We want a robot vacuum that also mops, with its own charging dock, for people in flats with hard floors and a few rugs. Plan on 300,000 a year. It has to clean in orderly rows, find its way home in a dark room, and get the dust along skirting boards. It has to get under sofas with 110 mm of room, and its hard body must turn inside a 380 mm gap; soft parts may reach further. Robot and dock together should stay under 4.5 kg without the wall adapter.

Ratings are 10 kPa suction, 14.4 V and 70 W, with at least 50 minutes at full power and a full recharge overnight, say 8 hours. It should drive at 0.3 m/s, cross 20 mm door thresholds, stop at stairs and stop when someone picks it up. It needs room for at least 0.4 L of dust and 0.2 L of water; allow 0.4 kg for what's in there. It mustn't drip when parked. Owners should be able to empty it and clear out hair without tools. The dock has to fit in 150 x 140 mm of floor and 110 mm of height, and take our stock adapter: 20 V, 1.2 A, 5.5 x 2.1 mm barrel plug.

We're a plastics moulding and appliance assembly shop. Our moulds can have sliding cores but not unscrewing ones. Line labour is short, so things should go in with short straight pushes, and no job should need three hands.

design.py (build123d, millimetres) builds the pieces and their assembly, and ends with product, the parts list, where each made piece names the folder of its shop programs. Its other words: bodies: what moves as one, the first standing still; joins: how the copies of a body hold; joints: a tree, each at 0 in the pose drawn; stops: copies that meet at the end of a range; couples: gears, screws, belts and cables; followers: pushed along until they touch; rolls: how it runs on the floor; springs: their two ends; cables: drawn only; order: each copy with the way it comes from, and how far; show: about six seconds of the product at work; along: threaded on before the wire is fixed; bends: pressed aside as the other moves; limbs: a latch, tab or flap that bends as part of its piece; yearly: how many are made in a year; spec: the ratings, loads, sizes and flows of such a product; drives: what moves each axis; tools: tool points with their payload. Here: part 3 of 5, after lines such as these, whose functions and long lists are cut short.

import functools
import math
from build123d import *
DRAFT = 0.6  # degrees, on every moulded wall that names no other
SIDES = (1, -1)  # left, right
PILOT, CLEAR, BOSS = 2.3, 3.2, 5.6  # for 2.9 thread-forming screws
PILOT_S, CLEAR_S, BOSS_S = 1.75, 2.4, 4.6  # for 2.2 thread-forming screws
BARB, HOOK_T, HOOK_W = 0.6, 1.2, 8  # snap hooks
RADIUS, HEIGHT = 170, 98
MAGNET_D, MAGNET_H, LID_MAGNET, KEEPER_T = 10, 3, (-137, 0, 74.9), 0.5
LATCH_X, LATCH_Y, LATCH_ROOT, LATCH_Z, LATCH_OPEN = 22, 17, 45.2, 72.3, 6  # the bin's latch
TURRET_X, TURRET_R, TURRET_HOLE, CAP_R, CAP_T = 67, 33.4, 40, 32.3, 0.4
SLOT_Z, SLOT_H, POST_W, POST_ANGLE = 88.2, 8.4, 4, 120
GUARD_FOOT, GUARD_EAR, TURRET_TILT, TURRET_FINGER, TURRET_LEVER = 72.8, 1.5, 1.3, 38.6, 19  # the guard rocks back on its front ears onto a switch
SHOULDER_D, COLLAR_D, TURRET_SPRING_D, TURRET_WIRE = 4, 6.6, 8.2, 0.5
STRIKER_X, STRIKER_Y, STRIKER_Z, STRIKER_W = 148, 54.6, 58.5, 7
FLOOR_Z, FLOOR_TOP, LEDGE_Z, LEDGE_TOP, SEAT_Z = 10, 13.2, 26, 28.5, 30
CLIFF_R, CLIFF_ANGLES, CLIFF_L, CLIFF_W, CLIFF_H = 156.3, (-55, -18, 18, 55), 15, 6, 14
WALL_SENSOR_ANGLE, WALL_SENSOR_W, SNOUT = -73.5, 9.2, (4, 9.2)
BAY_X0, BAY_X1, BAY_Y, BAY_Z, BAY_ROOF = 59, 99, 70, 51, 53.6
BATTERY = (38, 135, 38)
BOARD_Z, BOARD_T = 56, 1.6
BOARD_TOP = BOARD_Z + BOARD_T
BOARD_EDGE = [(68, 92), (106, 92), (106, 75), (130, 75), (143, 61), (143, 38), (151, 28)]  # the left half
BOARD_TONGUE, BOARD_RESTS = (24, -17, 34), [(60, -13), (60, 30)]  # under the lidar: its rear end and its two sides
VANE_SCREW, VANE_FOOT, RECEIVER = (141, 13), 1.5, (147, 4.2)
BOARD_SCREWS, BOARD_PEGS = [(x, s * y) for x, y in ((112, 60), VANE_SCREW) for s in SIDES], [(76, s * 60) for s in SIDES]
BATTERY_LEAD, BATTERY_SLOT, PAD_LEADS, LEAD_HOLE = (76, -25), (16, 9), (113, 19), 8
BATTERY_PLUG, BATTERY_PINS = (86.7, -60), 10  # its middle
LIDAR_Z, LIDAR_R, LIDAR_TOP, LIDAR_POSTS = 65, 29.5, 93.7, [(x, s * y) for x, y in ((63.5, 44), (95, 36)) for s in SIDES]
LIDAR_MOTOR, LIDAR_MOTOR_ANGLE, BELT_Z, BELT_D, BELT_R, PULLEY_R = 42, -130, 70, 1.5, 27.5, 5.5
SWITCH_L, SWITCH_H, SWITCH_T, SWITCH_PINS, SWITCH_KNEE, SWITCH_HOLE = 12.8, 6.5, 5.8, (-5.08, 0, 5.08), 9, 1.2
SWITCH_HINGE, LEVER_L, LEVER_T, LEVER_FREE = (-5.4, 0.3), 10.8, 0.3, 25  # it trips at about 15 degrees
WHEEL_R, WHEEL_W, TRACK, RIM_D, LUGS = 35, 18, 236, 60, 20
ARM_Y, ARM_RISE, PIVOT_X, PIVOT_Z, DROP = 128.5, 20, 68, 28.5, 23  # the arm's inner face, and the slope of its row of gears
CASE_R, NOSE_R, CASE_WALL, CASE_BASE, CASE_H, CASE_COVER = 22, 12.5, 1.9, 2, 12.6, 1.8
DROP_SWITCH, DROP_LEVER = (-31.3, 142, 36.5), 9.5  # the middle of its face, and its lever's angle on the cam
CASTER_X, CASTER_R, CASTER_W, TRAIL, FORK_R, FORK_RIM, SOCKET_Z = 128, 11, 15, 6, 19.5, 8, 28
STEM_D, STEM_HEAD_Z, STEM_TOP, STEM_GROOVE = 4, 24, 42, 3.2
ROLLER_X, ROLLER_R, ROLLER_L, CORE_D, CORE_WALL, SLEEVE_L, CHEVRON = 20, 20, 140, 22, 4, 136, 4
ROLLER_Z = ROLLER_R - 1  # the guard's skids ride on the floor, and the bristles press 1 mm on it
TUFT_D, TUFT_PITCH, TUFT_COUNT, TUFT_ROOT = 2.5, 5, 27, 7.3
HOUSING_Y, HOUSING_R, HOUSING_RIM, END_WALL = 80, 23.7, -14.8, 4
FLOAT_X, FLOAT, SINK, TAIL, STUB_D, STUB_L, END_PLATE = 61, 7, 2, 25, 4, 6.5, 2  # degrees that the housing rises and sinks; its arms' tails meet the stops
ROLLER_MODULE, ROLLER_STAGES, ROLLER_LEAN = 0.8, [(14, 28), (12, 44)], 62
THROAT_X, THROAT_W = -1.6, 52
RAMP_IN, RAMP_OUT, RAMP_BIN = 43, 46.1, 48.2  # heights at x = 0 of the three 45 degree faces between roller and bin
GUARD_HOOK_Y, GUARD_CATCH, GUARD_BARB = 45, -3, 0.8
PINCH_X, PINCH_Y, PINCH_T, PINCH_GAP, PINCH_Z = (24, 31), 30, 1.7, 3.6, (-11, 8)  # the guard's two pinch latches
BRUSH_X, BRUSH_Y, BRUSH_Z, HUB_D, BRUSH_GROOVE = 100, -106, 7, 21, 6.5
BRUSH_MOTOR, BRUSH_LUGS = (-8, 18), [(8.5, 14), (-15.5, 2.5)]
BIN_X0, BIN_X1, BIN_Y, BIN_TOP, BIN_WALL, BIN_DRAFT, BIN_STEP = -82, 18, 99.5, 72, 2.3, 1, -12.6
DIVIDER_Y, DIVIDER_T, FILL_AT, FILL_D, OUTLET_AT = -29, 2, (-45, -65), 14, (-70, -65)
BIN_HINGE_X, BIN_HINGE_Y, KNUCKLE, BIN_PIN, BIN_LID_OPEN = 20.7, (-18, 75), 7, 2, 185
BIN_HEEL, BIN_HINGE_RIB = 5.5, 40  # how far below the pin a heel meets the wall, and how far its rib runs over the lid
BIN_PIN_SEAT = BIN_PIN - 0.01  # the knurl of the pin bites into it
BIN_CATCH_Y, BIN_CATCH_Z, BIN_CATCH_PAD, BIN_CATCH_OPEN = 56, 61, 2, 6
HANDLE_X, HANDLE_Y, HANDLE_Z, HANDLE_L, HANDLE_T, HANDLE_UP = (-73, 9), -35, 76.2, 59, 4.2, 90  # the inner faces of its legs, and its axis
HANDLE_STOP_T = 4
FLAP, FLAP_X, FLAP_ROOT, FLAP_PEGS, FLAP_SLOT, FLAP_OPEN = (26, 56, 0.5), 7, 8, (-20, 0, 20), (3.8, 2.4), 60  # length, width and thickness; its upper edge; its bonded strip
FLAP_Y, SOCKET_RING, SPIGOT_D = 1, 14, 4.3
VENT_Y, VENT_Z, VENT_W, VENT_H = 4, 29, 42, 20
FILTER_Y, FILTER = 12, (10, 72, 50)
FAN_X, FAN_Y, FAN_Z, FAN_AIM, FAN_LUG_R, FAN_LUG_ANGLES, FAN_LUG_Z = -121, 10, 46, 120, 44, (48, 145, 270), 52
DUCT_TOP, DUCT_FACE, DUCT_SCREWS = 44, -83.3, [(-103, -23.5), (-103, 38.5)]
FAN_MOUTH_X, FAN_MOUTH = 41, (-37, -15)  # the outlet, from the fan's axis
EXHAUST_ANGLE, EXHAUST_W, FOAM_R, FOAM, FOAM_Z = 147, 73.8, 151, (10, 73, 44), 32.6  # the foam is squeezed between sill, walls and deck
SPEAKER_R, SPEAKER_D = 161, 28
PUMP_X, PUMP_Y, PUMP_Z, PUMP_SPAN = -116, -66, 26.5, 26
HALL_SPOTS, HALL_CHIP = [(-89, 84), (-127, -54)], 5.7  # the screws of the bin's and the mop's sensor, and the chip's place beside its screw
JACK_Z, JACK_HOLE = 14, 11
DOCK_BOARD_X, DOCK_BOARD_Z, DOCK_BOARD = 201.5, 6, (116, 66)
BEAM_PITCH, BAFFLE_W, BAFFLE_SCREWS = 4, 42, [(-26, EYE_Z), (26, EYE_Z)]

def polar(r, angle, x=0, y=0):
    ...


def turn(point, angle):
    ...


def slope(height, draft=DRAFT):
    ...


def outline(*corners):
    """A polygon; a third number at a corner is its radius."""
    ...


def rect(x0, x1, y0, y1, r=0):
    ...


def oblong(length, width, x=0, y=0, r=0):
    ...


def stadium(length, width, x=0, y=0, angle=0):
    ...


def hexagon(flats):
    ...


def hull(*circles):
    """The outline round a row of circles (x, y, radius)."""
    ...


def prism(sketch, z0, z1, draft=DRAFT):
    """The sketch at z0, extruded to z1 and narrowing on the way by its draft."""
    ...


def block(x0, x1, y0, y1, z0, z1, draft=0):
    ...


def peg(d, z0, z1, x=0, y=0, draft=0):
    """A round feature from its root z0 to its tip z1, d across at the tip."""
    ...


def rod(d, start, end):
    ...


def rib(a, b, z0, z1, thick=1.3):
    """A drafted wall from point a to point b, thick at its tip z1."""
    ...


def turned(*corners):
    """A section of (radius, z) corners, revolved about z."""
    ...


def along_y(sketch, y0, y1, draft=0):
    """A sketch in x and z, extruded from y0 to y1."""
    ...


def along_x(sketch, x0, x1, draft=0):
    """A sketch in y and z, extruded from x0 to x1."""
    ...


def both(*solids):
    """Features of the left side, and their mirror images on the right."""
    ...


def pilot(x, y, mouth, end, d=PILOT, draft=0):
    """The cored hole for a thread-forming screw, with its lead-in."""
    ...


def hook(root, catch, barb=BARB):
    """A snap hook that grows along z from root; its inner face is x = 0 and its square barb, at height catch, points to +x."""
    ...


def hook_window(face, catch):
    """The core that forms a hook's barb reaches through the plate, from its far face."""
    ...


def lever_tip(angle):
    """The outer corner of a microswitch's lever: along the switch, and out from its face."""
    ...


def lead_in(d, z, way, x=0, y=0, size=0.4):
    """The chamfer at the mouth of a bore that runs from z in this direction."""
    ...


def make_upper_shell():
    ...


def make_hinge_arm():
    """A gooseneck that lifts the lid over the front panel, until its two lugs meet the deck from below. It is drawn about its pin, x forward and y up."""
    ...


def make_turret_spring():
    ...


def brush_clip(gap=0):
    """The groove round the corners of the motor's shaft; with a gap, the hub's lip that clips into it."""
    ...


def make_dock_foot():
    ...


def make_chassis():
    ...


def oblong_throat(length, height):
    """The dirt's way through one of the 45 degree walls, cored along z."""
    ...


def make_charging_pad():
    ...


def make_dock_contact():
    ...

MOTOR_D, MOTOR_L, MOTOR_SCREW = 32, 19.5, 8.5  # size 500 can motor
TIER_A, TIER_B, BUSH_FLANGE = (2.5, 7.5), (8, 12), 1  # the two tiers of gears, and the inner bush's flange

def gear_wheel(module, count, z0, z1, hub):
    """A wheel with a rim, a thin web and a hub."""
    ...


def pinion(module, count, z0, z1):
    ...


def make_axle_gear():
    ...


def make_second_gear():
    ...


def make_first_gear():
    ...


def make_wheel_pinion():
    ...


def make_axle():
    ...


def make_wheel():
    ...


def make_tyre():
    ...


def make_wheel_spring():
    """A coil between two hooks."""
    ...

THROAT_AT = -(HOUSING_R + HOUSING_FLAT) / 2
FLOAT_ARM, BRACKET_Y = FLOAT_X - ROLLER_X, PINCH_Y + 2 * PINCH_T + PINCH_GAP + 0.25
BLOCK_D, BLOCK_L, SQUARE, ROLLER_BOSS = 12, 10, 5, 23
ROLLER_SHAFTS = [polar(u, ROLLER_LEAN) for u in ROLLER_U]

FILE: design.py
def make_roller_step_gear():
    with BuildPart() as gear:
        add([gear_wheel(ROLLER_MODULE, ROLLER_STAGES[1][1], -TIER_B[1], -TIER_B[0], 14), pinion(ROLLER_MODULE, ROLLER_STAGES[0][0], -TIER_B[0] - 1, -END_PLATE - 0.2)])
        add([peg(3.15, 0, -CASE_H), peg(10.6, -TIER_B[1] - 1, -TIER_B[0] - 2) - peg(6, 0, -CASE_H - 1)], mode=Mode.SUBTRACT)
    return gear.part


def make_roller_pinion():
    with BuildPart() as gear:
        add(pinion(ROLLER_MODULE, ROLLER_STAGES[1][0], -TIER_B[1] - 0.1, -TIER_B[0] + 1))
        add(peg(2.26, 0, -CASE_H), mode=Mode.SUBTRACT)
    return gear.part


def tuft_spots():
    """A V-shaped row between two blades, looking along the tufts."""
    ys = [TUFT_PITCH * (k - TUFT_COUNT // 2) for k in range(TUFT_COUNT)]
    return [(CHEVRON * (4 * abs(y) / SLEEVE_L - 1), y) for y in ys]


def tuft_holes():
    """Both rows' holes, about the roller's axis along y."""
    return [Rot(0, angle, 0) * peg(TUFT_D - 2 * slope(TUFT_ROOT - 3), ROLLER_R, 3, x, y, DRAFT) for angle in (0, 180) for x, y in tuft_spots()]


def core_bore():
    """Cored from both ends."""
    return [peg(CORE_D - 2 * (CORE_WALL + slope(ROLLER_L / 2)), s * (ROLLER_L / 2 + 1), 0, draft=DRAFT) for s in SIDES]


def make_roller_core():
    with BuildPart() as core:
        with BuildSketch():
            Circle(CORE_D / 2)
        extrude(amount=ROLLER_L / 2, both=True)
        add([*core_bore(), *[Rot(-90, 0, 0) * hole for hole in tuft_holes()]], mode=Mode.SUBTRACT)
    return core.part


def chevron(thick):
    half = SLEEVE_L / 2 - 0.1
    return outline((CHEVRON + thick / 2, -half), (-CHEVRON + thick / 2, 0), (CHEVRON + thick / 2, half), (CHEVRON - thick / 2, half), (-CHEVRON - thick / 2, 0), (CHEVRON - thick / 2, -half))


SLEEVE_D = CORE_D + 2.6


def make_roller_blades():
    """A sleeve with two V-shaped blades, which lead hair to the middle; it lies along y."""
    with BuildPart() as blades:
        blade = prism(chevron(2.2), 0, ROLLER_R, 1) & rod(2 * ROLLER_R - 1, (0, -HOUSING_Y, 0), (0, HOUSING_Y, 0))
        add([rod(SLEEVE_D, (0, -SLEEVE_L / 2, 0), (0, SLEEVE_L / 2, 0)), blade, Rot(0, 180, 0) * blade])
        add([rod(CORE_D, (0, -HOUSING_Y, 0), (0, HOUSING_Y, 0)), *[Rot(0, -90, 0) * hole for hole in tuft_holes()]], mode=Mode.SUBTRACT)
    return blades.part


def make_bristle_row():
    """Each tuft is driven through the sleeve into its hole in the core, folded round a wire anchor; outside they spread and meet."""
    with BuildPart() as row:
        with Locations(*tuft_spots()):
            add(turned((0, TUFT_ROOT), (TUFT_D / 2, TUFT_ROOT), (TUFT_D / 2 + slope(SLEEVE_D / 2 - TUFT_ROOT), SLEEVE_D / 2), (TUFT_PITCH * 0.6, ROLLER_R + 0.5), (0, ROLLER_R + 0.5)))
        add(rod(2 * ROLLER_R, (0, -HOUSING_Y, 0), (0, HOUSING_Y, 0)), mode=Mode.INTERSECT)
    return row.part


def roller_plug():
    """Closes one end of the core, which lies toward -z."""
    bore = CORE_D / 2 - CORE_WALL
    return turned((0, 1.6), (SLEEVE_D / 2 + 0.6, 1.6), (SLEEVE_D / 2 + 0.6, 0), (bore - 0.06, 0), (bore - 0.14, -7.4), (bore - 0.5, -8), (bore - 1.6, -8), (bore - 1.8, -0.2), (0, -0.2))


def make_drive_plug():
    with BuildPart() as plug:
        add([roller_plug(), prism(oblong(SQUARE, SQUARE, r=0.5), 1, 9.2, 0)])
        add(peg(2.2, -1, 7.5, draft=1), mode=Mode.SUBTRACT)
    return plug.part


def make_idle_plug():
    with BuildPart() as plug:
        add([roller_plug(), peg(7.6, 0, -7.5, draft=DRAFT)])
        add(peg(3.96, -9, 2), mode=Mode.SUBTRACT)
    return plug.part


def make_bearing_block():
    with BuildPart() as bearing:
        with BuildSketch():
            Circle(BLOCK_D / 2)
            add(rect(-BLOCK_D / 2, BLOCK_D / 2, -BLOCK_D / 2, 0))
        extrude(amount=BLOCK_L, taper=DRAFT)
        add([peg(4.12, -1, 6), peg(4.3, BLOCK_L + 1, 5, draft=1), peg(9, BLOCK_L + 1, 3, draft=1) - peg(6.6, 0, BLOCK_L + 2, draft=1)], mode=Mode.SUBTRACT)
    return bearing.part


GUARD_Z, GUARD_MOUTH = HOUSING_RIM - 2, (-16, 15)
GUARD_RAMP = [(24.2, GUARD_Z), (35.3, FLOOR_Z + 1.5 - ROLLER_Z)]  # it ends above the belly, so that no threshold hooks it


def guard_hooks():
    return [Pos(-HOUSING_R - 1.05, s * GUARD_HOOK_Y) for s in SIDES]


def pinch_latch():
    """A U upside down. A finger pushes its free leg inward with 3 N, which takes the barb off the housing's bracket."""
    (low, top), root, inner, outer = PINCH_Z, PINCH_Y + PINCH_T, PINCH_Y + PINCH_T + PINCH_GAP, PINCH_Y + 2 * PINCH_T + PINCH_GAP
    barb = outer + 0.25 + GUARD_BARB
    section = outline((PINCH_Y - 0.25, GUARD_Z), (PINCH_Y, top, 3.2), (outer - 0.1, top, 3.2), (outer, GUARD_CATCH + 3), (barb, GUARD_CATCH + 0.5), (barb, GUARD_CATCH), (outer + 0.1, GUARD_CATCH), (outer, low),
                      (inner + 0.2, low), (inner, top - PINCH_T, 1.5), (root, top - PINCH_T, 1.5), (root - 0.25, GUARD_Z))
    return along_x(section, PINCH_X[0] - 1, PINCH_X[1] + 1) & block(*PINCH_X, 0, HOUSING_Y, GUARD_Z, top + 1, DRAFT)


def guard_windows():
    """Under the hooks' barbs, and under the latches, where a finger reaches them."""
    finger = block(PINCH_X[0] - 2, PINCH_X[1] + 0.5, PINCH_Y + PINCH_T - 0.3, BRACKET_Y + 13, GUARD_Z - 1, GUARD_CATCH, DRAFT)
    return [place * hook_window(GUARD_Z - 1, GUARD_CATCH) for place in guard_hooks()] + both(finger)


def under_guard_ramp():
    (x0, z0), (x1, z1) = GUARD_RAMP
    return along_y(outline((x0, z0), (x1, z1), (x1 + 1, z1), (x1 + 2, z0)), -HOUSING_Y - 12, HOUSING_Y + 6)


def make_roller_guard():
    far = -ROLLER_L / 2 - 1.8 - BLOCK_L - 0.2
    with BuildPart() as guard:
        foot, (x, z) = GUARD_RAMP
        add(along_y(outline((-27.2, GUARD_Z), foot, (x, z), (x - 1.1, z + 1.3), (HOUSING_R + 0.3, HOUSING_RIM), (-27.2, HOUSING_RIM)), far - 2.5, HOUSING_Y - 0.5))
        skid = outline((-14, GUARD_Z), (-8, -ROLLER_Z, 5), (8, -ROLLER_Z, 5), (18, GUARD_Z))
        add(both(along_y(skid, ROLLER_L / 2 + 3, ROLLER_L / 2 + 5.5)))
        add(prism(rect(*GUARD_MOUTH, -ROLLER_L / 2 - 1, ROLLER_L / 2 + 1, 1), GUARD_Z - 1, HOUSING_RIM + 1, 0), mode=Mode.SUBTRACT)
        add([place * hook(GUARD_Z + 1, GUARD_CATCH, GUARD_BARB) for place in guard_hooks()])
        add(guard_windows(), mode=Mode.SUBTRACT)
        add(both(pinch_latch() - under_guard_ramp()))
        # a cradle under the bearing block, and the rib that keeps it from sliding out
        add([block(-4, 4, far + 3, far + 5, GUARD_Z + 1, -BLOCK_D / 2, DRAFT), block(-4, 4, far - 2, far, GUARD_Z + 1, -3, DRAFT)])
        add(both(block(13, 19, HOUSING_Y - END_WALL - 1.7, HOUSING_Y - END_WALL, GUARD_Z + 1, HOUSING_RIM + 3, 3)))  # tabs inside the housing's ends
    return guard.part


LIP_L, LIP_SECTION = ROLLER_L - 2, [(-5, 0), (0, 0), (0, -2), (2, -4.1), (2.7, -3.6), (1, -1.6), (1, 1), (-5, 1)]


def make_guard_lip():
    """It lies on the rear edge of the guard's mouth and slopes to the floor: the ramp up which the roller throws the dirt."""
    with BuildPart() as lip:
        add(prism(outline(*LIP_SECTION), -LIP_L / 2, LIP_L / 2, 0))
    return lip.part


BELLOWS_H = (RAMP_IN - ROLLER_Z + ROLLER_X + 2 * THROAT_AT + 0.3) * math.sqrt(0.5)  # from the housing to the ramp
BELLOWS_X, BELLOWS_BORE, BELLOWS_LIP, BELLOWS_T = THROAT_X + BELLOWS_H * math.sqrt(0.5), 14, 1.5, 0.8
BELLOWS_FOLDS = (4.5, 12)  # the fold's depth along the sides and at the ends


def make_bellows():
    """A thin boot with one fold, bonded to the housing and to the ramp. The fold is deepest at the ends, which the housing shears as it floats."""
    ring = lambda side, end, z=0: Pos(0, 0, z) * oblong(BELLOWS_BORE + 2 * side, THROAT_W + 2 * end, r=2 + side)
    middle = BELLOWS_H / 2
    section = lambda z, wall: ring(*[BELLOWS_LIP + (fold * min(z, BELLOWS_H - z) - wall * math.hypot(fold, middle)) / middle for fold in BELLOWS_FOLDS], z)
    with BuildPart() as bellows:
        loft([section(z, 0) for z in (0, middle, BELLOWS_H)], ruled=True)
        loft([section(z, BELLOWS_T) for z in (BELLOWS_T, middle, BELLOWS_H - BELLOWS_T)], ruled=True, mode=Mode.SUBTRACT)
        add(prism(ring(0, 0), -1, BELLOWS_H + 1, 0), mode=Mode.SUBTRACT)
    return bellows.part


# Bin and tank, air and water

def bin_plan(inset=0):
    return rect(BIN_X0 + inset, BIN_X1 - inset, -BIN_Y + inset, BIN_Y - inset, 6 - inset)

def bin_body(wall=0):
    """The bin's outside, stepped over the roller and notched over the water socket; with a wall, its inside."""
    step, ramp, half, x, y = BIN_STEP - wall, RAMP_BIN + wall * math.sqrt(2), SOCKET_RING / 2 + 1.2 + wall, *OUTLET_AT
    with BuildPart() as body:
        add(prism(bin_plan(wall), BIN_TOP, FLOOR_TOP + wall, BIN_DRAFT))
        if not wall:
            chamfer(body.edges().group_by(Axis.Z)[0], 1.5)  # leads it into its bay and past the gasket
        add(along_y(outline((step - 0.5, 0), (step, ramp + step), (30, ramp + 30), (30, 0)), -110, 110), mode=Mode.SUBTRACT)
        add(prism(rect(BIN_X0 - 8, x + half, y - half, y + half, 3 + wall), FLOOR_TOP - 1, 24 + wall, BIN_DRAFT), mode=Mode.SUBTRACT)
    return body.part


def vent(x0, x1, grow=0):
    return along_x(oblong(VENT_W + grow, VENT_H + grow, VENT_Y, VENT_Z, 3), x0, x1, 1)


BIN_BACK = Pos(BIN_X0 + slope(BIN_TOP - VENT_Z, BIN_DRAFT), 0, VENT_Z) * Rot(0, -BIN_DRAFT, 0)  # the middle of the bin's back
FILTER_Z, FLAP_RAMP = FLOOR_TOP + BIN_WALL + 0.2, RAMP_BIN + BIN_WALL * math.sqrt(2)


def bin_hinge_holes(d):
    return [rod(d, (BIN_HINGE_X, y - KNUCKLE - 0.5, BIN_TOP), (BIN_HINGE_X, y + KNUCKLE + 0.5, BIN_TOP)) for y in BIN_HINGE_Y]


def handle_holes(d):
    return [rod(d, (x - KNUCKLE - 0.5, HANDLE_Y, HANDLE_Z), (x + KNUCKLE + 0.5, HANDLE_Y, HANDLE_Z)) for x in HANDLE_X]


def make_bin():
    filter_x = BIN_X0 + BIN_WALL + FILTER[0] + 1.9
    with BuildPart() as bin_:
        add(bin_body())
        add(bin_body(BIN_WALL), mode=Mode.SUBTRACT)
        with BuildPart(mode=Mode.PRIVATE) as inside:  # the tank's wall, and the filter's guides
            add(rib((BIN_X0, DIVIDER_Y), (BIN_X1, DIVIDER_Y), FLOOR_TOP, BIN_TOP, DIVIDER_T))
            for s in SIDES:
                y = FILTER_Y + s * (FILTER[1] / 2 + 1)
                add([rib((BIN_X0, y), (filter_x, y), FLOOR_TOP, FILTER_Z + 40, 1.1), rib((filter_x, y), (filter_x, y - s * 3), FLOOR_TOP, FILTER_Z + 38, 1)])
            add(bin_body(BIN_WALL / 2), mode=Mode.INTERSECT)
        add(inside.part)
        add([peg(SPIGOT_D, 25, 20, *OUTLET_AT, 1), peg(SPIGOT_D - 1.2, 20, 19, *OUTLET_AT, 30), peg(4, 25, 32, *OUTLET_AT, 1)])  # the tank's outlet, and the nipple for its valve
        add([peg(1.8, 18, 33, *OUTLET_AT), oblong_throat(14, RAMP_BIN), vent(BIN_X0 - 1, BIN_X0 + 4)], mode=Mode.SUBTRACT)
        add(peg(MAGNET_D + 3, FLOOR_TOP + 1, FLOOR_TOP + 4.5, *BIN_MAGNET))
        add(peg(MAGNET_D + 0.1, FLOOR_TOP + 1.5, FLOOR_TOP + 5, *BIN_MAGNET), mode=Mode.SUBTRACT)
        # pegs for the flap, the pad under which the lid's catch hooks, and the inner halves of the lid's hinges
        x = FLAP_X - FLAP_ROOT / 2 * math.sqrt(0.5)
        add([peg(2, FLAP_RAMP + x - 1.2, FLAP_RAMP + x + 3, x, y, 1) for y in FLAP_PEGS])
        add(block(BIN_X0 - BIN_CATCH_PAD, BIN_X0 + 1, BIN_CATCH_Y - 5, BIN_CATCH_Y + 5, BIN_TOP, BIN_CATCH_Z + 0.1, DRAFT))
        knuckle = outline((BIN_X1 - 1, BIN_TOP), (BIN_HINGE_X - 2.4, BIN_TOP), (BIN_HINGE_X - 2.3, BIN_TOP + 2.3, 2), (BIN_HINGE_X + 2.3, BIN_TOP + 2.3, 2), (BIN_HINGE_X + 2.4, BIN_TOP), (BIN_HINGE_X + 2.3, BIN_TOP - 2.8), (BIN_X1 - 1, BIN_TOP - 5.5))
        for y, way in zip(BIN_HINGE_Y, SIDES):
            span = sorted((y + way * 0.1, y + way * KNUCKLE))
            add(along_y(knuckle, -BIN_Y, BIN_Y) & Part() + [block(BIN_X1 - 2, BIN_X1 + 9, *span, BIN_TOP, BIN_TOP + s * 6, DRAFT) for s in SIDES])
        add(bin_hinge_holes(BIN_PIN_SEAT), mode=Mode.SUBTRACT)
        lug = outline((BIN_X1 - 1, BIN_TOP - 6), (BIN_X1 + 2.3, BIN_TOP - 0.8), (BIN_X1 + 2.4, BIN_TOP), (BIN_X1 - 1, BIN_TOP))  # its ramp pushes the latch aside
        add(along_y(lug, 0, LATCH_ROOT) & block(0, 30, LATCH_Y - 3, LATCH_Y + 3, BIN_TOP, BIN_TOP - 7, BIN_DRAFT))
    return bin_.part


BIN_MAGNET, BIN_COVER, COVER_SEAM = (BIN_X0 + 8.7, HALL_SPOTS[0][1] + HALL_CHIP), 2, DIVIDER_Y + 0.5
BIN_SEAL_GAP, BIN_SEAL_PRESS, BIN_SEAL_BAND, COVER_TOP = 2.9, 0.25, 0.9, BIN_TOP + BIN_COVER


def bin_mouth(side, inset=0):
    """The opening of the dust's room on the left, or of the tank on the right."""
    x0, x1, far, near = BIN_X0 + BIN_WALL + inset, BIN_X1 - BIN_WALL - inset, side * (BIN_Y - BIN_WALL - inset), DIVIDER_Y + side * (DIVIDER_T / 2 + inset)
    return outline((x0, near), (x1, near), *[(x, far, max(6 - BIN_WALL - inset, 0)) for x in (x1, x0)])


def bin_cover(side, gap):
    """A plate on the bin's rim, with a lip that stands so far inside the walls."""
    plate = prism(bin_plan(), BIN_TOP, BIN_TOP + BIN_COVER, 0) & block(BIN_X0 - 1, BIN_X1 + 1, *sorted((COVER_SEAM + side * 0.1, side * 110)), BIN_TOP - 1, BIN_TOP + 3)
    return plate + (prism(bin_mouth(side, gap), BIN_TOP, BIN_TOP - 3, 0) - prism(bin_mouth(side, gap + 1.3), BIN_TOP, BIN_TOP - 3, 0))


def make_bin_seal():
    """A band round the lid's lip, with a thin wing that slopes up to the wall; suction presses it on. The wing's edge lies on z = 0."""
    with BuildPart() as seal:
        add([prism(bin_mouth(1, -BIN_SEAL_PRESS), 0, -2.2, 45), prism(bin_mouth(1, -BIN_SEAL_PRESS), 0, 0.4, 45)])
        add(prism(bin_mouth(1, 0.6 - BIN_SEAL_PRESS), 0.6, -1, 45), mode=Mode.SUBTRACT)
        add(prism(bin_mouth(1, BIN_SEAL_GAP - BIN_SEAL_BAND), -2, 0.5, 0))
        add(prism(bin_mouth(1, BIN_SEAL_GAP), -3, 2, 0), mode=Mode.SUBTRACT)
    return seal.part


BIN_CATCH = Pos(BIN_X0 - BIN_CATCH_PAD - 0.1, BIN_CATCH_Y)


def make_bin_lid():
    """It swings on two pins at its front edge, until the heels of two ribs on each knuckle meet the bin's wall; a hook at its rear edge holds it shut."""
    heel = turn((BIN_X1 - BIN_HINGE_X - slope(BIN_HEEL, BIN_DRAFT), -BIN_HEEL), BIN_LID_OPEN)
    knuckle = Pos(BIN_HINGE_X, BIN_TOP) * outline((-3.7, 0), (-2.4, 0), (-2.3, -2.3, 2), (2.4, -2.3, 2), (2.5, 0), (2.4, 2.3), (-3.7, BIN_COVER))
    ridge = Pos(BIN_HINGE_X, BIN_TOP) * outline((-BIN_HINGE_RIB, 1.5), (2, 1.5), (2.4, 2.3), heel, (-BIN_HINGE_RIB / 3, heel[1]), (-BIN_HINGE_RIB, BIN_COVER))
    with BuildPart() as lid:
        add(bin_cover(1, BIN_SEAL_GAP))
        for y, way in zip(BIN_HINGE_Y, SIDES):
            add(along_y(knuckle, y - way * 0.1, y - way * KNUCKLE))
            for at in (y - way * 1.4, y - way * (KNUCKLE - 1.3)):
                add(along_y(ridge, at - 2, at + 2) & rib((BIN_X0, at), (BIN_HINGE_X + 3, at), BIN_TOP, BIN_TOP + 6, BIN_COVER - 0.1))
        add([BIN_CATCH * block(-HOOK_T - 0.4, 3, -6, 6, BIN_TOP, COVER_TOP), BIN_CATCH * hook(BIN_TOP + 1, BIN_CATCH_Z, GUARD_BARB),
             BIN_CATCH * block(-HOOK_T, -0.1, -HOOK_W / 2 + 0.2, HOOK_W / 2 - 0.2, BIN_CATCH_Z - 1.8, BIN_CATCH_Z - 6, DRAFT)])  # the tab under the hook is pulled to open it
        add([BIN_CATCH * hook_window(COVER_TOP + 1, BIN_CATCH_Z), *bin_hinge_holes(BIN_PIN + 0.15)], mode=Mode.SUBTRACT)
        add([rib((BIN_X0 + 6, y), (BIN_X0 + 11, y), BIN_TOP + 1, FILTER_Z + FILTER[2] + 0.3) for y in (FILTER_Y - 25, FILTER_Y + 25)])  # keep the filter down
    return lid.part


def make_inlet_flap():
    """It lies over the bin's inlet by its own weight, and the air lifts it. Its upper edge lies on x = 0."""
    length, width, thick = FLAP
    with BuildPart() as flap:
        add(prism(oblong(length, width, -length / 2, FLAP_Y, 2), 0, thick, 0))
        add([prism(oblong(*FLAP_SLOT, (thick - FLAP_ROOT) / 2, y, 0.5), -1, 1, 0) for y in FLAP_PEGS], mode=Mode.SUBTRACT)
    return flap.part


PLUG_TAB, TETHER, TETHER_PEG = 20, 37, 3.2  # from the plug's middle


def make_tank_cover():
    (x, y), r = FILL_AT, HANDLE_T / 2
    dishes = [(17, 15, x - PLUG_TAB, y), (36, 14, sum(HANDLE_X) / 2, HANDLE_Y - HANDLE_L + 9)]  # let a finger under the plug's tab and under the handle
    with BuildPart() as cover:
        add([bin_cover(-1, 0.1), peg(FILL_D + 4, BIN_TOP + 1, BIN_TOP - 2, x, y), peg(TETHER_PEG, BIN_TOP + 1, COVER_TOP + 3, x + TETHER, y)])
        add([prism(stadium(a + 2.4, b + 2.4, u, v), BIN_TOP + 0.5, BIN_TOP - 2.7, 15) for a, b, u, v in dishes])
        add([peg(FILL_D, BIN_TOP - 3, COVER_TOP + 1, x, y), *[prism(stadium(a, b, u, v), COVER_TOP, COVER_TOP - 3, 15) for a, b, u, v in dishes]], mode=Mode.SUBTRACT)
        for leg, way in zip(HANDLE_X, SIDES):  # a lug beside each of the handle's legs, and the stop that the leg meets when it is upright
            add(block(*sorted((leg + way * 0.1, leg + way * KNUCKLE)), HANDLE_Y - r - 0.8, HANDLE_Y + r + 2, BIN_TOP + 1, HANDLE_Z + r + 0.1, DRAFT))
            add(block(*sorted((leg + way, leg - way * KNUCKLE)), HANDLE_Y + r - 0.02, HANDLE_Y + r + HANDLE_STOP_T, BIN_TOP + 1, HANDLE_Z + r + 0.1, DRAFT))
        add(handle_holes(BIN_PIN_SEAT), mode=Mode.SUBTRACT)
    return cover.part


def make_bin_handle():
    """A bail that lies folded on the tank."""
    (rear, front), far, r = HANDLE_X, HANDLE_Y - HANDLE_L, HANDLE_T / 2 - 0.05
    with BuildPart() as handle:
        with BuildSketch(mode=Mode.PRIVATE) as bail:
            add(outline((rear - KNUCKLE, HANDLE_Y), (rear - KNUCKLE, far, 10), (front + KNUCKLE, far, 10), (front + KNUCKLE, HANDLE_Y)))
            add(rect(rear - 0.1, front + 0.1, far + 8, 0, 4), mode=Mode.SUBTRACT)
        add([prism(bail.sketch, HANDLE_Z, HANDLE_Z + s * r, 0) for s in SIDES])
        add([rod(2 * r, (leg - way * 0.1, HANDLE_Y, HANDLE_Z), (leg - way * KNUCKLE, HANDLE_Y, HANDLE_Z)) for leg, way in zip(HANDLE_X, SIDES)])
        add(handle_holes(BIN_PIN + 0.15), mode=Mode.SUBTRACT)
    return handle.part


def make_tank_plug():
    r = FILL_D / 2
    with BuildPart() as plug:
        add(turned((0, 1.5), (r + 2.6, 1.5), (r + 2.6, 0), (r + 0.2, 0), (r + 0.2, -4), (r - 0.5, -5), (r - 1.6, -5), (r - 1.8, 0), (0, 0)))
        add([prism(hull((-r, 0, 5), (-PLUG_TAB + 2, 0, 4)), 0, 1.5, 0), prism(rect(r, TETHER, -1.5, 1.5), 0, 1, 0), peg(TETHER_PEG + 3.5, 0, 2, TETHER)])  # pull tab, tether and its eye
        add([peg(1.3, -1, 2), peg(TETHER_PEG - 0.3, -1, 3, TETHER)], mode=Mode.SUBTRACT)  # the small hole lets air in as the pump draws
    return plug.part


GASKET_T, SEAL_T = 2.2, 3
INLET_GASKET = (23, THROAT_W + 9, 5), (16, THROAT_W + 2, 2)  # outside and inside: length, width, corner
VENT_GASKET = (VENT_W + 10, VENT_H + 10, 5), (VENT_W + 1, VENT_H + 1, 3)
FAN_GASKET = 33.6, 25


def frame_gasket(outer, inner, thick):
    with BuildPart() as gasket:
        with BuildSketch():
            RectangleRounded(*outer)
            RectangleRounded(*inner, mode=Mode.SUBTRACT)
        extrude(amount=thick)
    return gasket.part


def make_inlet_gasket():
    return frame_gasket(*INLET_GASKET, GASKET_T)


def make_vent_gasket():
    return frame_gasket(*VENT_GASKET, SEAL_T)


def make_fan_gasket():
    with BuildPart() as gasket:
        with BuildSketch():
            Circle(FAN_GASKET[0] / 2)
            Circle(FAN_GASKET[1] / 2, mode=Mode.SUBTRACT)
        extrude(amount=SEAL_T)
    return gasket.part


def make_exhaust_foam():
    with BuildPart() as foam:
        add(prism(oblong(*FOAM[1:], r=1), 0, FOAM[0], 0))
    return foam.part


def duct_plan(inset=0):
    half = VENT_W / 2 + 6 - inset
    return outline((DUCT_FACE + 0.3 - inset, VENT_Y - half, 3 - inset), (DUCT_FACE + 0.3 - inset, VENT_Y + half, 3 - inset), (FAN_X - 17.5 + inset, FAN_Y + 19 - inset, 17 - inset), (FAN_X - 17.5 + inset, FAN_Y - 19 + inset, 17 - inset))


def make_fan_duct():
    with BuildPart() as duct:
        add(prism(duct_plan(), FLOOR_TOP, DUCT_TOP, BIN_DRAFT))
        for x, y in DUCT_SCREWS:
            add([peg(BOSS_S, FLOOR_TOP, FLOOR_TOP + 8, x, y, DRAFT), rib((x, y), (x, FAN_Y), FLOOR_TOP, FLOOR_TOP + 7, 2)])
        add(prism(duct_plan(2), FLOOR_TOP, DUCT_TOP - 2, BIN_DRAFT), mode=Mode.SUBTRACT)
        add([peg(25, DUCT_TOP - 3, DUCT_TOP + 1, FAN_X, FAN_Y), vent(DUCT_FACE + 1, DUCT_FACE - 3.5), *[pilot(x, y, FLOOR_TOP, FLOOR_TOP + 9, PILOT_S) for x, y in DUCT_SCREWS]], mode=Mode.SUBTRACT)
    return duct.part


# Boards

def board_edge():
    """Its rear edge has the tongue, and an open notch for the battery's socket and leads."""
    rear, (end, right, left), (x, y), (length, width) = BOARD_EDGE[0][0], BOARD_TONGUE, BATTERY_LEAD, BATTERY_SLOT
    notch = [(rear, y - width / 2), (x + length / 2, y - width / 2), (x + length / 2, y + width / 2), (rear, y + width / 2)]
    return BOARD_EDGE + [(x, -y) for x, y in BOARD_EDGE[::-1]] + notch + [(rear, right), (end, right), (end, left), (rear, left)]


BOARD_HOLES = [(x, y, CLEAR) for x, y in BOARD_PEGS + BOARD_SCREWS] + [(x, y, 7.5) for x, y in LIDAR_POSTS if x > BOARD_EDGE[0][0]] + [(*PAD_LEADS, LEAD_HOLE)]
ENCODER_D, ENCODER_T, ENCODER_HOLE, ENCODER_PLUG, MOTOR_TABS = 30, 1, 7, 10, 11.5
DISC_D, DISC_POLES, HALL_R = 14, 12, 5.9  # the encoder's magnet, and the circle of the two Hall latches under it


def bumper_switch(side):
    """Both lie the same way round, with the lever's tip on the striker."""
    along, out = lever_tip(LEVER_FREE)
    return Plane((STRIKER_X - out, side * STRIKER_Y - along, BOARD_TOP + SWITCH_T / 2), x_dir=(0, 1, 0), z_dir=(0, 0, -1)).location


def turret_switch():
    """It stands under the finger at the back of the turret's guard."""
    return Plane((TURRET_X - TURRET_FINGER, -lever_tip(TURRET_LEVER)[0], BOARD_TOP + SWITCH_H), x_dir=(0, 1, 0), z_dir=(1, 0, 0)).location


def switch_pins(place):
    """Where a switch's terminals go through the main board."""
    return [tuple((place * Pos(x, -SWITCH_KNEE)).position)[:2] for x in SWITCH_PINS]


def make_main_board():
    with BuildPart() as board:
        add(prism(outline(*board_edge()), 0, BOARD_T, 0))
        add([peg(d, -1, 3, x, y) for x, y, d in BOARD_HOLES], mode=Mode.SUBTRACT)
        add([peg(SWITCH_HOLE, -1, 3, x, y) for place in (bumper_switch(1), bumper_switch(-1), turret_switch()) for x, y in switch_pins(place)], mode=Mode.SUBTRACT)
        add([peg(1.7, -1, 3, BATTERY_PLUG[0] + k * 3.96, BATTERY_PLUG[1] - BATTERY_PINS) for k in (-1, 0, 1)], mode=Mode.SUBTRACT)  # pins of the JST VH header
    return board.part


def make_receiver_vane():
    """A wall between the two dock receivers, so that each sees its own side of the nose."""
    (x, y), top = VANE_SCREW, BOARD_TOP + 10
    with BuildPart() as vane:
        add(both(prism(hull((x, y, 3.3), (x + 2.2, y - 5, 1)), BOARD_TOP, BOARD_TOP + VANE_FOOT, 0)))
        add([rib((x + 2.2, 3.8 - y), (x + 2.2, y - 3.8), BOARD_TOP, top, 1.2), rib((x + 2.2, 0), (RADIUS - 10.5, 0), BOARD_TOP, top - 0.5, 1.2)])
        add(both(peg(CLEAR, BOARD_TOP - 1, BOARD_TOP + 3, x, y)), mode=Mode.SUBTRACT)
    return vane.part


def make_encoder_board():
    with BuildPart() as board:
        add(peg(ENCODER_D, 0, ENCODER_T))
        add([peg(ENCODER_HOLE, -1, 2), *[peg(1.6, -1, 2, s * MOTOR_TABS) for s in SIDES]], mode=Mode.SUBTRACT)
    return board.part


JACK_PINS = [(DOCK_BOARD[0] / 2 - back, JACK_Z - DOCK_BOARD_Z + up, angle) for back, up, angle in ((12.7, 0, 90), (6.7, 0, 90), (9.7, 4.7, 0))]  # slots of the 5.5 x 2.1 power jack


def make_dock_board():
    """It stands on its lower edge, y up."""
    with BuildPart() as board:
        add(prism(rect(-DOCK_BOARD[0] / 2, DOCK_BOARD[0] / 2, 0, DOCK_BOARD[1]), 0, BOARD_T, 0))
        add([peg(CLEAR_S, -1, 3, y, z - DOCK_BOARD_Z) for y, z in BAFFLE_SCREWS] + [prism(stadium(3, 1, *pin), -1, 3, 0) for pin in JACK_PINS], mode=Mode.SUBTRACT)
    return board.part


# Bought parts

def cross_recess(top, size):
    return [block(-a, a, -b, b, top + 0.1, top - size / 3) for a, b in ((size / 3.6, size / 14), (size / 14, size / 3.6))]


def make_tapping_screw(d, length):
    head, high = round(1.9 * d, 1), 0.83 * d
    with BuildPart() as screw:
        add(turned((0, -length), (0.1 * d, -length), (d / 2, 0.8 * d - length), (d / 2, 0), (head / 2, 0), (head / 2, 0.55 * high), (head / 3, high), (0, high)))
        add(cross_recess(high, head), mode=Mode.SUBTRACT)
    return screw.part


def make_countersunk_screw(length):
    with BuildPart() as screw:
        add(turned((0, -length), (0.25, -length), (1.1, 1.7 - length), (1.1, -1), (2.1, 0), (0, 0)))
        add(cross_recess(0, 4), mode=Mode.SUBTRACT)
    return screw.part


def make_shoulder_screw():
    """Its shoulder stands on z = 0."""
    top = GUARD_FOOT + GUARD_EAR - LIDAR_PLATE
    with BuildPart() as screw:
        add(turned((0, -9.5), (0.3, -9.5), (1.45, -7.2), (1.45, 0), (SHOULDER_D / 2, 0), (SHOULDER_D / 2, top), (3.2, top), (3.2, top + 0.8), (2.4, top + 1.3), (0, top + 1.3)))
        add(cross_recess(top + 1.3, 5.5), mode=Mode.SUBTRACT)
    return screw.part


def make_machine_screw(d, length):
    high = round(0.82 * d, 1)
    with BuildPart() as screw:
        add(turned((0, -length), (0.38 * d, -length), (d / 2, 0.12 * d - length), (d / 2, 0), (d, 0), (d, 0.45 * high), (0.6 * d, high), (0, high)))
        add(cross_recess(high, 2 * d), mode=Mode.SUBTRACT)
    return screw.part


def make_pin(d, length, edge=None):
    with BuildPart() as pin:
        Cylinder(d / 2, length, align=(Align.CENTER, Align.CENTER, Align.MIN))
        chamfer(pin.edges().filter_by(GeomType.CIRCLE), edge or d / 10)
    return pin.part


def make_ring(bore, outside, length):
    with BuildPart() as ring:
        add(turned((bore / 2, 0), (outside / 2, 0), (outside / 2, length), (bore / 2, length)))
    return ring.part


def make_bush(bore, outside, length, flange=0):
    """Chamfered inside and out; its flange, if it has one, lies on z = 0."""
    with BuildPart() as bush:
        add(make_ring(bore, outside, length))
        chamfer(bush.edges().filter_by(GeomType.CIRCLE), 0.3)
        if flange:
            add(make_ring(outside - 1, flange, BUSH_FLANGE))
    return bush.part


def make_e_clip():
    with BuildPart() as clip:
        add(make_ring(STEM_GROOVE, 7, 0.6))
        add(prism(outline((0, -1.3), (4, -1.8), (4, 1.8), (0, 1.3)), -1, 1, 0), mode=Mode.SUBTRACT)
    return clip.part


def make_can_motor(d, length, boss, shaft, screw, thread, tabs):
    """Its face lies on z = 0 and its can toward -z; the screws lie along y, the terminals along x."""
    with BuildPart() as motor:
        add(turned((shaft / 2 + 0.02, 1.5), (boss / 2, 1.5), (boss / 2, 0), (d / 2, 0, 0.9), (d / 2, 3 - length), (d / 2 - 0.5, 3 - length), (d / 2 - 0.5, -length), (3.2, -length), (3.2, -length - 1.4), (shaft / 2 + 0.02, -length - 1.4)))
        add([block(s * tabs - 0.2, s * tabs + 0.2, -0.6, 0.6, -length, -length - 3) for s in SIDES])
        add([peg(thread, 1, -4, 0, s * screw) for s in SIDES], mode=Mode.SUBTRACT)
    return motor.part


ROLLER_MOTOR_L, ENCODER_Z = 37.8, -MOTOR_L


def make_microswitch(angled=False):
    """The lever's side lies on y = 0. From the hinge, its terminals are common, normally open and normally closed; angled, they turn toward +z."""
    with BuildPart() as switch:
        add(block(-SWITCH_L / 2, SWITCH_L / 2, -SWITCH_H, 0, -SWITCH_T / 2, SWITCH_T / 2))
        for x in SWITCH_PINS:
            if angled:
                add([block(x - 0.45, x + 0.45, -SWITCH_KNEE - 0.2, -SWITCH_H, -0.2, 0.2), block(x - 0.45, x + 0.45, -SWITCH_KNEE - 0.2, -SWITCH_KNEE + 0.2, 0, SWITCH_T / 2 + 3)])
            else:
                add(block(x - 0.2, x + 0.2, -SWITCH_H - 3.5, -SWITCH_H, -0.45, 0.45))
        add(peg(1.3, -1.7, 1.7, *SWITCH_HINGE), mode=Mode.SUBTRACT)
    return switch.part


def make_switch_lever():
    with BuildPart() as lever:
        add([peg(1.2, -1.6, 1.6), block(0, LEVER_L, -LEVER_T / 2, LEVER_T / 2, -1.6, 1.6)])
    return lever.part


def make_key_switch():
    with BuildPart() as switch:
        add([block(-3, 3, -3, 3, 0, 3.6), peg(3.1, 3.6, 13, draft=1)])
    return switch.part


PLUG_SERIES = {"GH": (1.25, 3.25, 4.2, 6.5), "PH": (2, 1.9, 4.5, 8), "XH": (2.5, 2.4, 5.8, 9.5), "VH": (3.96, 0, 23, 10.5)}  # JST: pitch, ends, depth, height when mated; VH lies on its side


def make_plug(series, ways):
    """A keyed header with its plug in it."""
    pitch, ends, deep, high = PLUG_SERIES[series]
    wide = pitch * ways + ends
    with BuildPart() as plug:
        add([prism(oblong(wide, deep), 0, high - 2, 0), prism(oblong(5 if series == "VH" else wide - 1, deep - 1), high - 2, high, 0), block(-1, 1, deep / 2 - 0.6, deep / 2, high - 2, high - 0.5)])
    return plug.part


BATTERY_AT, BLADES, SOCKET_TOP = Pos((BAY_X0 + BAY_X1) / 2, 0, BAY_Z - 0.3 - BATTERY[2] / 2), (-4, 0, 4), BOARD_Z + 0.2


def make_battery():
    x, y, top = BATTERY_LEAD[0] - (BAY_X0 + BAY_X1) / 2, BATTERY_LEAD[1], BATTERY[2] / 2
    with BuildPart() as pack:
        add(along_y(oblong(BATTERY[0], BATTERY[2], r=9.4), -BATTERY[1] / 2, BATTERY[1] / 2))
        fillet(pack.faces().filter_by(Axis.Y).edges(), 1.5)
        add([block(x + k - 0.4, x + k + 0.4, y - 2.8, y + 2.8, top + 1, top - 6) for k in BLADES], mode=Mode.SUBTRACT)  # sprung slots for the socket's blades
    return pack.part


def make_battery_socket():
    """Its flange floats between the bay's roof and the main board; the pack plugs onto its blades as it goes in from below."""
    length, width = BATTERY_SLOT
    with BuildPart() as socket:
        add([prism(stadium(length - 0.6, width - 0.6), BAY_Z - 0.2, SOCKET_TOP, 0), prism(stadium(length + 3, width + 3), BAY_ROOF, BOARD_Z - 0.1, 0)])
        add([block(k - 0.4, k + 0.4, -2.2, 2.2, BAY_Z, BAY_Z - 5.5) for k in BLADES])
    return socket.part


def make_cliff_sensor():
    with BuildPart() as sensor:
        add([block(-CLIFF_W / 2 + 0.1, CLIFF_W / 2 - 0.1, -CLIFF_L / 2 + 0.1, CLIFF_L / 2 - 0.1, 0, CLIFF_H), block(-1.8, 1.8, -6.3, 6.3, 0, -2.3)])
        add(block(-2, 2, -0.5, 0.5, -3, -0.5), mode=Mode.SUBTRACT)  # between emitter and receiver
    return sensor.part


def make_wall_sensor():
    """Emitter and receiver look through the bumper's strip, each from a tunnel of its own."""
    half, lens = WALL_SENSOR_W / 2, -0.2
    with BuildPart() as sensor:
        add([block(0, 5.4, -half, half, 0, 10), block(*SNOUT, -half, half, lens - 2, lens + 2)])
        add([rod(2.8, (5.4, s * 2.2, lens), (SNOUT[1] + 1, s * 2.2, lens)) for s in SIDES], mode=Mode.SUBTRACT)
    return sensor.part


def make_hall_sensor():
    with BuildPart() as sensor:
        add([prism(rect(-3, 3, -3, 9, 1), 0, 1, 0), block(-1.5, 1.5, HALL_CHIP - 0.7, HALL_CHIP + 0.7, 1, 2)])
        add(peg(CLEAR_S, -1, 2), mode=Mode.SUBTRACT)
    return sensor.part


def make_speaker():
    """Its rim lies on z = 0, its magnet toward -z."""
    with BuildPart() as speaker:
        add(turned((0, -0.8), (4, -1.6), (SPEAKER_D / 2 - 2, -0.6), (SPEAKER_D / 2 - 2, 0), (SPEAKER_D / 2, 0), (SPEAKER_D / 2, -1.4), (11, -3.2), (6.75, -3.2), (6.75, -5), (0, -5)))
    return speaker.part


PUMP_BARBS = [(5, -21, 9), (0, -21, 14), (-5, -21, 9)]  # inlet, two outlets


def make_pump():
    with BuildPart() as pump:
        add([prism(stadium(PUMP_SPAN + 7, 8), 0, 2, 0), along_y(oblong(18, 18, 0, 10, 4), -16, 4), rod(15.5, (0, 4, 10), (0, 24, 10))])
        add([rod(2.4, (x, -16, z), (x, y, z)) for x, y, z in PUMP_BARBS])
        add([peg(CLEAR, -1, 3, s * PUMP_SPAN / 2) for s in SIDES], mode=Mode.SUBTRACT)
    return pump.part


def make_water_socket():
    """An elbow; the tank's outlet plugs into it."""
    with BuildPart() as socket:
        add([peg(10.5, 0, 2), peg(8.5, 0, 10.5), rod(3, (0, 0, 4), (-15, 0, 4))])
        add([peg(4, 11, 3), lead_in(4, 10.5, -1, size=1), rod(1.8, (0, 0, 4), (-16, 0, 4))], mode=Mode.SUBTRACT)
    return socket.part


VALVE_Z, VALVE_H = 27, 15


def make_tank_valve():
    """Shut until the pump draws, so that the tank neither drips through the pump nor runs out when it is lifted."""
    with BuildPart() as valve:
        add(turned((1.8, 0), (3.5, 0), (3.5, VALVE_H - 5), (1.2, VALVE_H - 4), (1.2, VALVE_H), (0.7, VALVE_H), (0.7, 7), (1.8, 6)))
    return valve.part


def make_filter():
    """A pleated pack in its frame; its back, with a room for the air, lies on x = 0."""
    deep, wide, high = FILTER
    folds = [(3 if k % 2 else deep - 1, -wide / 2 + 1.5 + k * (wide - 3) / 22) for k in range(23)]
    with BuildPart() as pack:
        add(along_x(oblong(wide, high, 0, high / 2, 1), 0, deep))
        add(along_x(oblong(wide - 4, high - 4, 0, high / 2), -1, deep + 1), mode=Mode.SUBTRACT)
        add(prism(outline(*folds, *[(x + 0.7, y) for x, y in folds[::-1]]), 1, high - 1, 0))
    return pack.part


def volute(inset=0):
    """The fan's scroll, its outlet along +x."""
    with BuildSketch() as plan:
        with BuildLine():
            tongue = math.degrees(math.asin((FAN_MOUTH[1] - inset) / (33 - inset)))
            scroll = Spline(*[polar(33 - inset + 4 * k / 12, tongue + (270 - tongue) * k / 12) for k in range(13)])
            Polyline(scroll @ 1, (FAN_MOUTH_X + inset, FAN_MOUTH[0] + inset), (FAN_MOUTH_X + inset, FAN_MOUTH[1] - inset), scroll @ 0)
        make_face()
    return plan.sketch


def make_fan_volute():
    with BuildPart() as fan:
        add([prism(volute(), 1.2, 17.8, 0), peg(40, 0, 3), peg(58, 16, 20)])
        for angle in FAN_LUG_ANGLES:
            lug = polar(FAN_LUG_R, angle - FAN_AIM)
            add(prism(hull((*polar(31, angle - FAN_AIM), 5), (*lug, 3.4)), FAN_LUG_Z - FAN_Z, FAN_LUG_Z - FAN_Z + 2, 0))
            add(peg(CLEAR, 0, 10, *lug), mode=Mode.SUBTRACT)
        add([prism(volute(1.8), 3.5, 15.5, 0), peg(24, -1, 4), peg(30, 15, 21)], mode=Mode.SUBTRACT)
    return fan.part


def make_fan_stator():
    """The steel motor plate, with the windings under it and the bearing housing on top."""
    with BuildPart() as stator:
        add([prism(outline(*[(*polar(33, 72 * k), 6) for k in range(5)]), 20, 22, 0), peg(22, 20, 12.6), peg(13, 21, 27)])
        add(peg(3.04, 12, 23), mode=Mode.SUBTRACT)
    return stator.part


def make_fan_driver():
    with BuildPart() as driver:
        add([prism(rect(8, 25, -16, 16, 2), 22, 23.2, 0), block(11, 21, 11, 16, 23.2, 27), *[block(x, x + 5, y, y + 6, 23.2, 24.2) for x in (10, 18) for y in (-14, -6, 2)]])
    return driver.part


def make_fan_impeller():
    with BuildPart() as impeller:
        add([turned((0, 7), (3, 7), (8, 10.2), (30, 10.2), (30, 11.2), (14, 11.2), (14, 19), (11.5, 19), (11.5, 12), (1.5, 12), (1.5, 23), (0, 23)), make_ring(24, 60, 0.7).moved(Pos(0, 0, 3.9))])
        with PolarLocations(0, 9):
            add(prism(outline((13, 0), (22, -7), (26, -14), (26.6, -13.4), (22.6, -6.4), (13.4, 0.7)), 4.2, 10.5, 0))
    return impeller.part


LIDAR_MOTOR_AT = polar(LIDAR_MOTOR, LIDAR_MOTOR_ANGLE)
LIDAR_PLATE, OPTICS_ANGLE = LIDAR_Z + 3.2, -15
TURRET_PIVOT = LIDAR_POSTS[-1][0] - COLLAR_D / 2  # the rear edge of the front collars


def shoulder_seat(x):
    """The front screws stand a little higher, so that their ears can rock."""
    return LIDAR_PLATE + 0.2 * (x > TURRET_X)


def make_lidar_base():
    with BuildPart() as base:
        add(prism(hull((0, 0, 31), (*LIDAR_MOTOR_AT, 13.5)), LIDAR_Z, LIDAR_PLATE, 0))
        for x, y in LIDAR_POSTS:
            dip = slope(max(TURRET_PIVOT - x + COLLAR_D / 2, 0), TURRET_TILT)  # the rear collars guide the springs and end the guard's travel
            add([prism(hull(((x - TURRET_X) * 0.6, y * 0.6, 7), (x - TURRET_X, y, 4.3)), LIDAR_Z, LIDAR_PLATE, 0), peg(COLLAR_D, LIDAR_Z, GUARD_FOOT - dip, x - TURRET_X, y)])
            add(peg(SHOULDER_D + 0.2, GUARD_FOOT + 1, shoulder_seat(x), x - TURRET_X, y), mode=Mode.SUBTRACT)
        add(Pos(TURRET_PIVOT - TURRET_X, 0, GUARD_FOOT) * Rot(0, 6, 0) * block(0, 10, -50, 50, 0, 2), mode=Mode.SUBTRACT)  # the front collars slope away from the edge on which the guard rocks
        add(peg(20, LIDAR_Z, LIDAR_PLATE + 9))
        add([peg(CLEAR, LIDAR_Z - 1, GUARD_FOOT + 1, x - TURRET_X, y) for x, y in LIDAR_POSTS] + [peg(6.1, LIDAR_Z - 1, GUARD_FOOT, *LIDAR_MOTOR_AT)], mode=Mode.SUBTRACT)
    return base.part


def make_small_motor():
    """Size 300 can; its face lies on z = 0."""
    with BuildPart() as motor:
        add(turned((1.02, 1.2), (3, 1.2), (3, 0), (12.2, 0, 0.9), (12.2, -9.8), (11.7, -9.8), (11.7, -12.3), (0, -12.3), (0, -3), (1.02, -3)))
    return motor.part


def make_lidar_pulley():
    z, r = BELT_Z - LIDAR_Z, PULLEY_R
    with BuildPart() as pulley:
        add(turned((0, -3), (1, -3), (1, z - 1.5), (r + 0.6, z - 1.5), (r + 0.6, z + 1.3), (0, z + 1.3)))
        with Locations((0, 0, z)):
            Torus(r, BELT_D / 2, mode=Mode.SUBTRACT)
    return pulley.part


def make_lidar_belt():
    with BuildPart() as belt:
        path = hull((0, 0, BELT_R), (LIDAR_MOTOR, 0, PULLEY_R)).face().outer_wire()
        with BuildSketch(Plane(path @ 0, z_dir=path % 0)):
            Circle(BELT_D / 2)
        sweep(path=path)
    return belt.part


def optics_window():
    return Rot(0, 0, OPTICS_ANGLE) * along_x(oblong(38, 8, 0, SLOT_Z, 2), 18, LIDAR_R + 1)


def make_lidar_head():
    foot = LIDAR_PLATE + 0.5
    with BuildPart() as head:
        add(turned((0, LIDAR_PLATE + 9), (10.03, LIDAR_PLATE + 9), (10.03, foot), (BELT_R + 0.6, foot), (BELT_R + 0.6, BELT_Z + 2), (LIDAR_R, BELT_Z + 2), (LIDAR_R, LIDAR_TOP, 1.5), (0, LIDAR_TOP)))
        with Locations((0, 0, BELT_Z)):
            Torus(BELT_R, BELT_D / 2, mode=Mode.SUBTRACT)
        add(optics_window(), mode=Mode.SUBTRACT)
    return head.part


def make_lidar_optics():
    """The laser's and the camera's lenses in their dark holder."""
    with BuildPart() as optics:
        add(optics_window() & peg(2 * LIDAR_R - 2, SLOT_Z - 9, SLOT_Z + 9))
        add([Rot(0, 0, OPTICS_ANGLE) * rod(d, (22, y, SLOT_Z), (LIDAR_R, y, SLOT_Z)) for d, y in ((4.5, -11), (6.5, 9))], mode=Mode.SUBTRACT)
    return optics.part


BRUSH_BOX_Z = SEAT_Z + 10

def make_brush_gearbox():
    with BuildPart() as box:
        add([prism(hull((0, 0, 10.5), (*BRUSH_MOTOR, 13)), SEAT_Z, BRUSH_BOX_Z, 0), peg(10, SEAT_Z, SEAT_Z - 4)])
        add([prism(hull((x, y, 3.2), (-4, 9, 6)), SEAT_Z, SEAT_Z + 2, 0) for x, y in BRUSH_LUGS])
        add([peg(7.06, 20, SEAT_Z + 6), peg(6.1, BRUSH_BOX_Z + 1, BRUSH_BOX_Z - 1.5, *BRUSH_MOTOR), *[peg(CLEAR, SEAT_Z - 1, SEAT_Z + 3, x, y) for x, y in BRUSH_LUGS]], mode=Mode.SUBTRACT)
        add([peg(6, SEAT_Z + 2, BRUSH_BOX_Z + 1, x, y) for x, y in BRUSH_LUGS], mode=Mode.SUBTRACT)
    return box.part


def make_brush_output():
    with BuildPart() as shaft:
        add([prism(hexagon(6), 12, 21, 0), peg(7, 21, SEAT_Z + 6)])
        add([brush_clip(), turned((3, 11.9), (3.7, 11.9), (3.7, 12.6))], mode=Mode.SUBTRACT)  # the groove, and a chamfer that leads the shaft into the hub
    return shaft.part


def make_dock_socket():
    """DC barrel socket 5.5 x 2.1; its mouth lies on y = 0, on the board's face z = 0."""
    with BuildPart() as socket:
        add([block(-4.5, 4.5, 0, 3.5, 0, 11), block(-4.5, 4.5, 0, 14.5, 0, 6.5), rod(8.8, (0, 0, 6.5), (0, 14.5, 6.5))])
        add(rod(6.4, (0, -1, 6.5), (0, 9.5, 6.5)) - rod(2, (0, 1, 6.5), (0, 10, 6.5)), mode=Mode.SUBTRACT)
    return socket.part


# Places

def arm(side):
    """A wheel arm's frame, z outward."""
    return Pos(0, side * ARM_Y, WHEEL_R) * Plane.XZ.location * Rot(0, 0, ARM_RISE) * Rot(180 * (side > 0), 0, 0)


def on_arm(side, u=0, v=0, z=0):
    return arm(side) * Pos(u, -side * v, z)


def drop_switch(side):
    """It stands on end against the hood's rear wall, its hinge down."""
    x, y, z = DROP_SWITCH
    return Plane((x, side * y, z), x_dir=(0, 0, 1), z_dir=(0, 1, 0)).location


UP, DOWN, FORE, AFT, LEFT, RIGHT = (0, 0, 1), (0, 0, -1), (1, 0, 0), (-1, 0, 0), (0, 1, 0), (0, -1, 0)
FLIP = Rot(180, 0, 0)
ROLLER = Pos(ROLLER_X, 0, ROLLER_Z)
GEAR_CASE, IDLE_END = [ROLLER * Pos(0, s * HOUSING_Y) * Plane.XZ.location for s in SIDES]
ROLLER_AXES = [GEAR_CASE * Pos(x, y) * Rot(0, 0, ROLLER_LEAN) for x, y in ROLLER_SHAFTS]
CORE = ROLLER * Plane.XZ.location
LIDAR, BRUSH, CASTER = Pos(TURRET_X), Pos(BRUSH_X, BRUSH_Y), Pos(CASTER_X)
FAN = Pos(FAN_X, FAN_Y, FAN_Z) * Rot(0, 0, FAN_AIM)
BIN_PINS = [Pos(BIN_HINGE_X, y, BIN_TOP) * Rot(90, 0, 0) for y in BIN_HINGE_Y] + [Pos(x, HANDLE_Y, HANDLE_Z) * Rot(0, 90, 0) for x in HANDLE_X]
DOCK_CARD = Plane((DOCK_BOARD_X + BOARD_T, 0, DOCK_BOARD_Z), x_dir=RIGHT, z_dir=AFT).location

# The main board's plugs: series, ways, x, y. The pump's has an empty middle way, so that it fits no other header.
PLUGS = {
    "battery": ("VH", 3, *BATTERY_PLUG), "pads": ("PH", 2, 128, 24), "roller": ("XH", 2, 74, 70.5), "side brush": ("PH", 2, 101, -87), "pump": ("PH", 3, 92, -87),
    "left wheel": ("PH", 6, 78.5, 87), "right wheel": ("PH", 6, 78.5, -87), "fan": ("XH", 6, 96, 86.5), "lidar": ("GH", 5, 111, -22),
    "left drop": ("GH", 2, 74, 79), "right drop": ("GH", 2, 74, -79), "speaker": ("GH", 2, 74, -69), "bin": ("GH", 3, 98, 78), "mop": ("GH", 3, 85, -78), "wall": ("GH", 3, 98, -78),
    "left cliff": ("GH", 3, 113, 70), "right cliff": ("GH", 3, 113, -70), "left nose cliff": ("GH", 3, 124, 70), "right nose cliff": ("GH", 3, 124, -70)}


def plugs(series, ways):
    return [Pos(x, y, BOARD_TOP) for kind, count, x, y in PLUGS.values() if (kind, count) == (series, ways)]


if __name__ == "__main__":
    screw, small_screw, shoulder_screw, turret_spring = make_tapping_screw(2.9, 9.5), make_tapping_screw(2.2, 6.5), make_shoulder_screw(), make_turret_spring()
    strip_screw, flush_screw, wheel_motor_screw, roller_motor_screw = make_countersunk_screw(13), make_countersunk_screw(9.5), make_machine_screw(2, 4), make_machine_screw(2.5, 5)
    hinge_arm, pad, contact, foot, bristles = make_hinge_arm(), make_charging_pad(), make_dock_contact(), make_dock_foot(), make_bristle_row()
    wheel, tyre, axle, axle_gear, second_gear, first_gear, wheel_pinion = make_wheel(), make_tyre(), make_axle(), make_axle_gear(), make_second_gear(), make_first_gear(), make_wheel_pinion()
    wheel_motor, wheel_shaft, encoder, encoder_magnet = make_can_motor(MOTOR_D, MOTOR_L, 6.4, 2, MOTOR_SCREW, 2, MOTOR_TABS), make_pin(2, 32), make_encoder_board(), make_ring(2.04, DISC_D, 1.8)
    inner_bush, outer_bush, gear_pin, pivot_pin, spring = make_bush(6, 10, 6, 13), make_bush(4, 8, 4), make_pin(2, 14), make_pin(3, 32), make_wheel_spring()
    switch, lever, key_switch, cliff, hall, magnet = make_microswitch(), make_switch_lever(), make_key_switch(), make_cliff_sensor(), make_hall_sensor(), make_pin(MAGNET_D, MAGNET_H, 0.2)
    angled_switch = make_microswitch(True)
    plug = {kind: make_plug(*kind) for kind in {entry[:2] for entry in PLUGS.values()}}
    assembly = Compound(children=[
        Pos() * make_chassis(),  # Chassis-1
        Pos() * make_upper_shell(),  # Upper shell-1
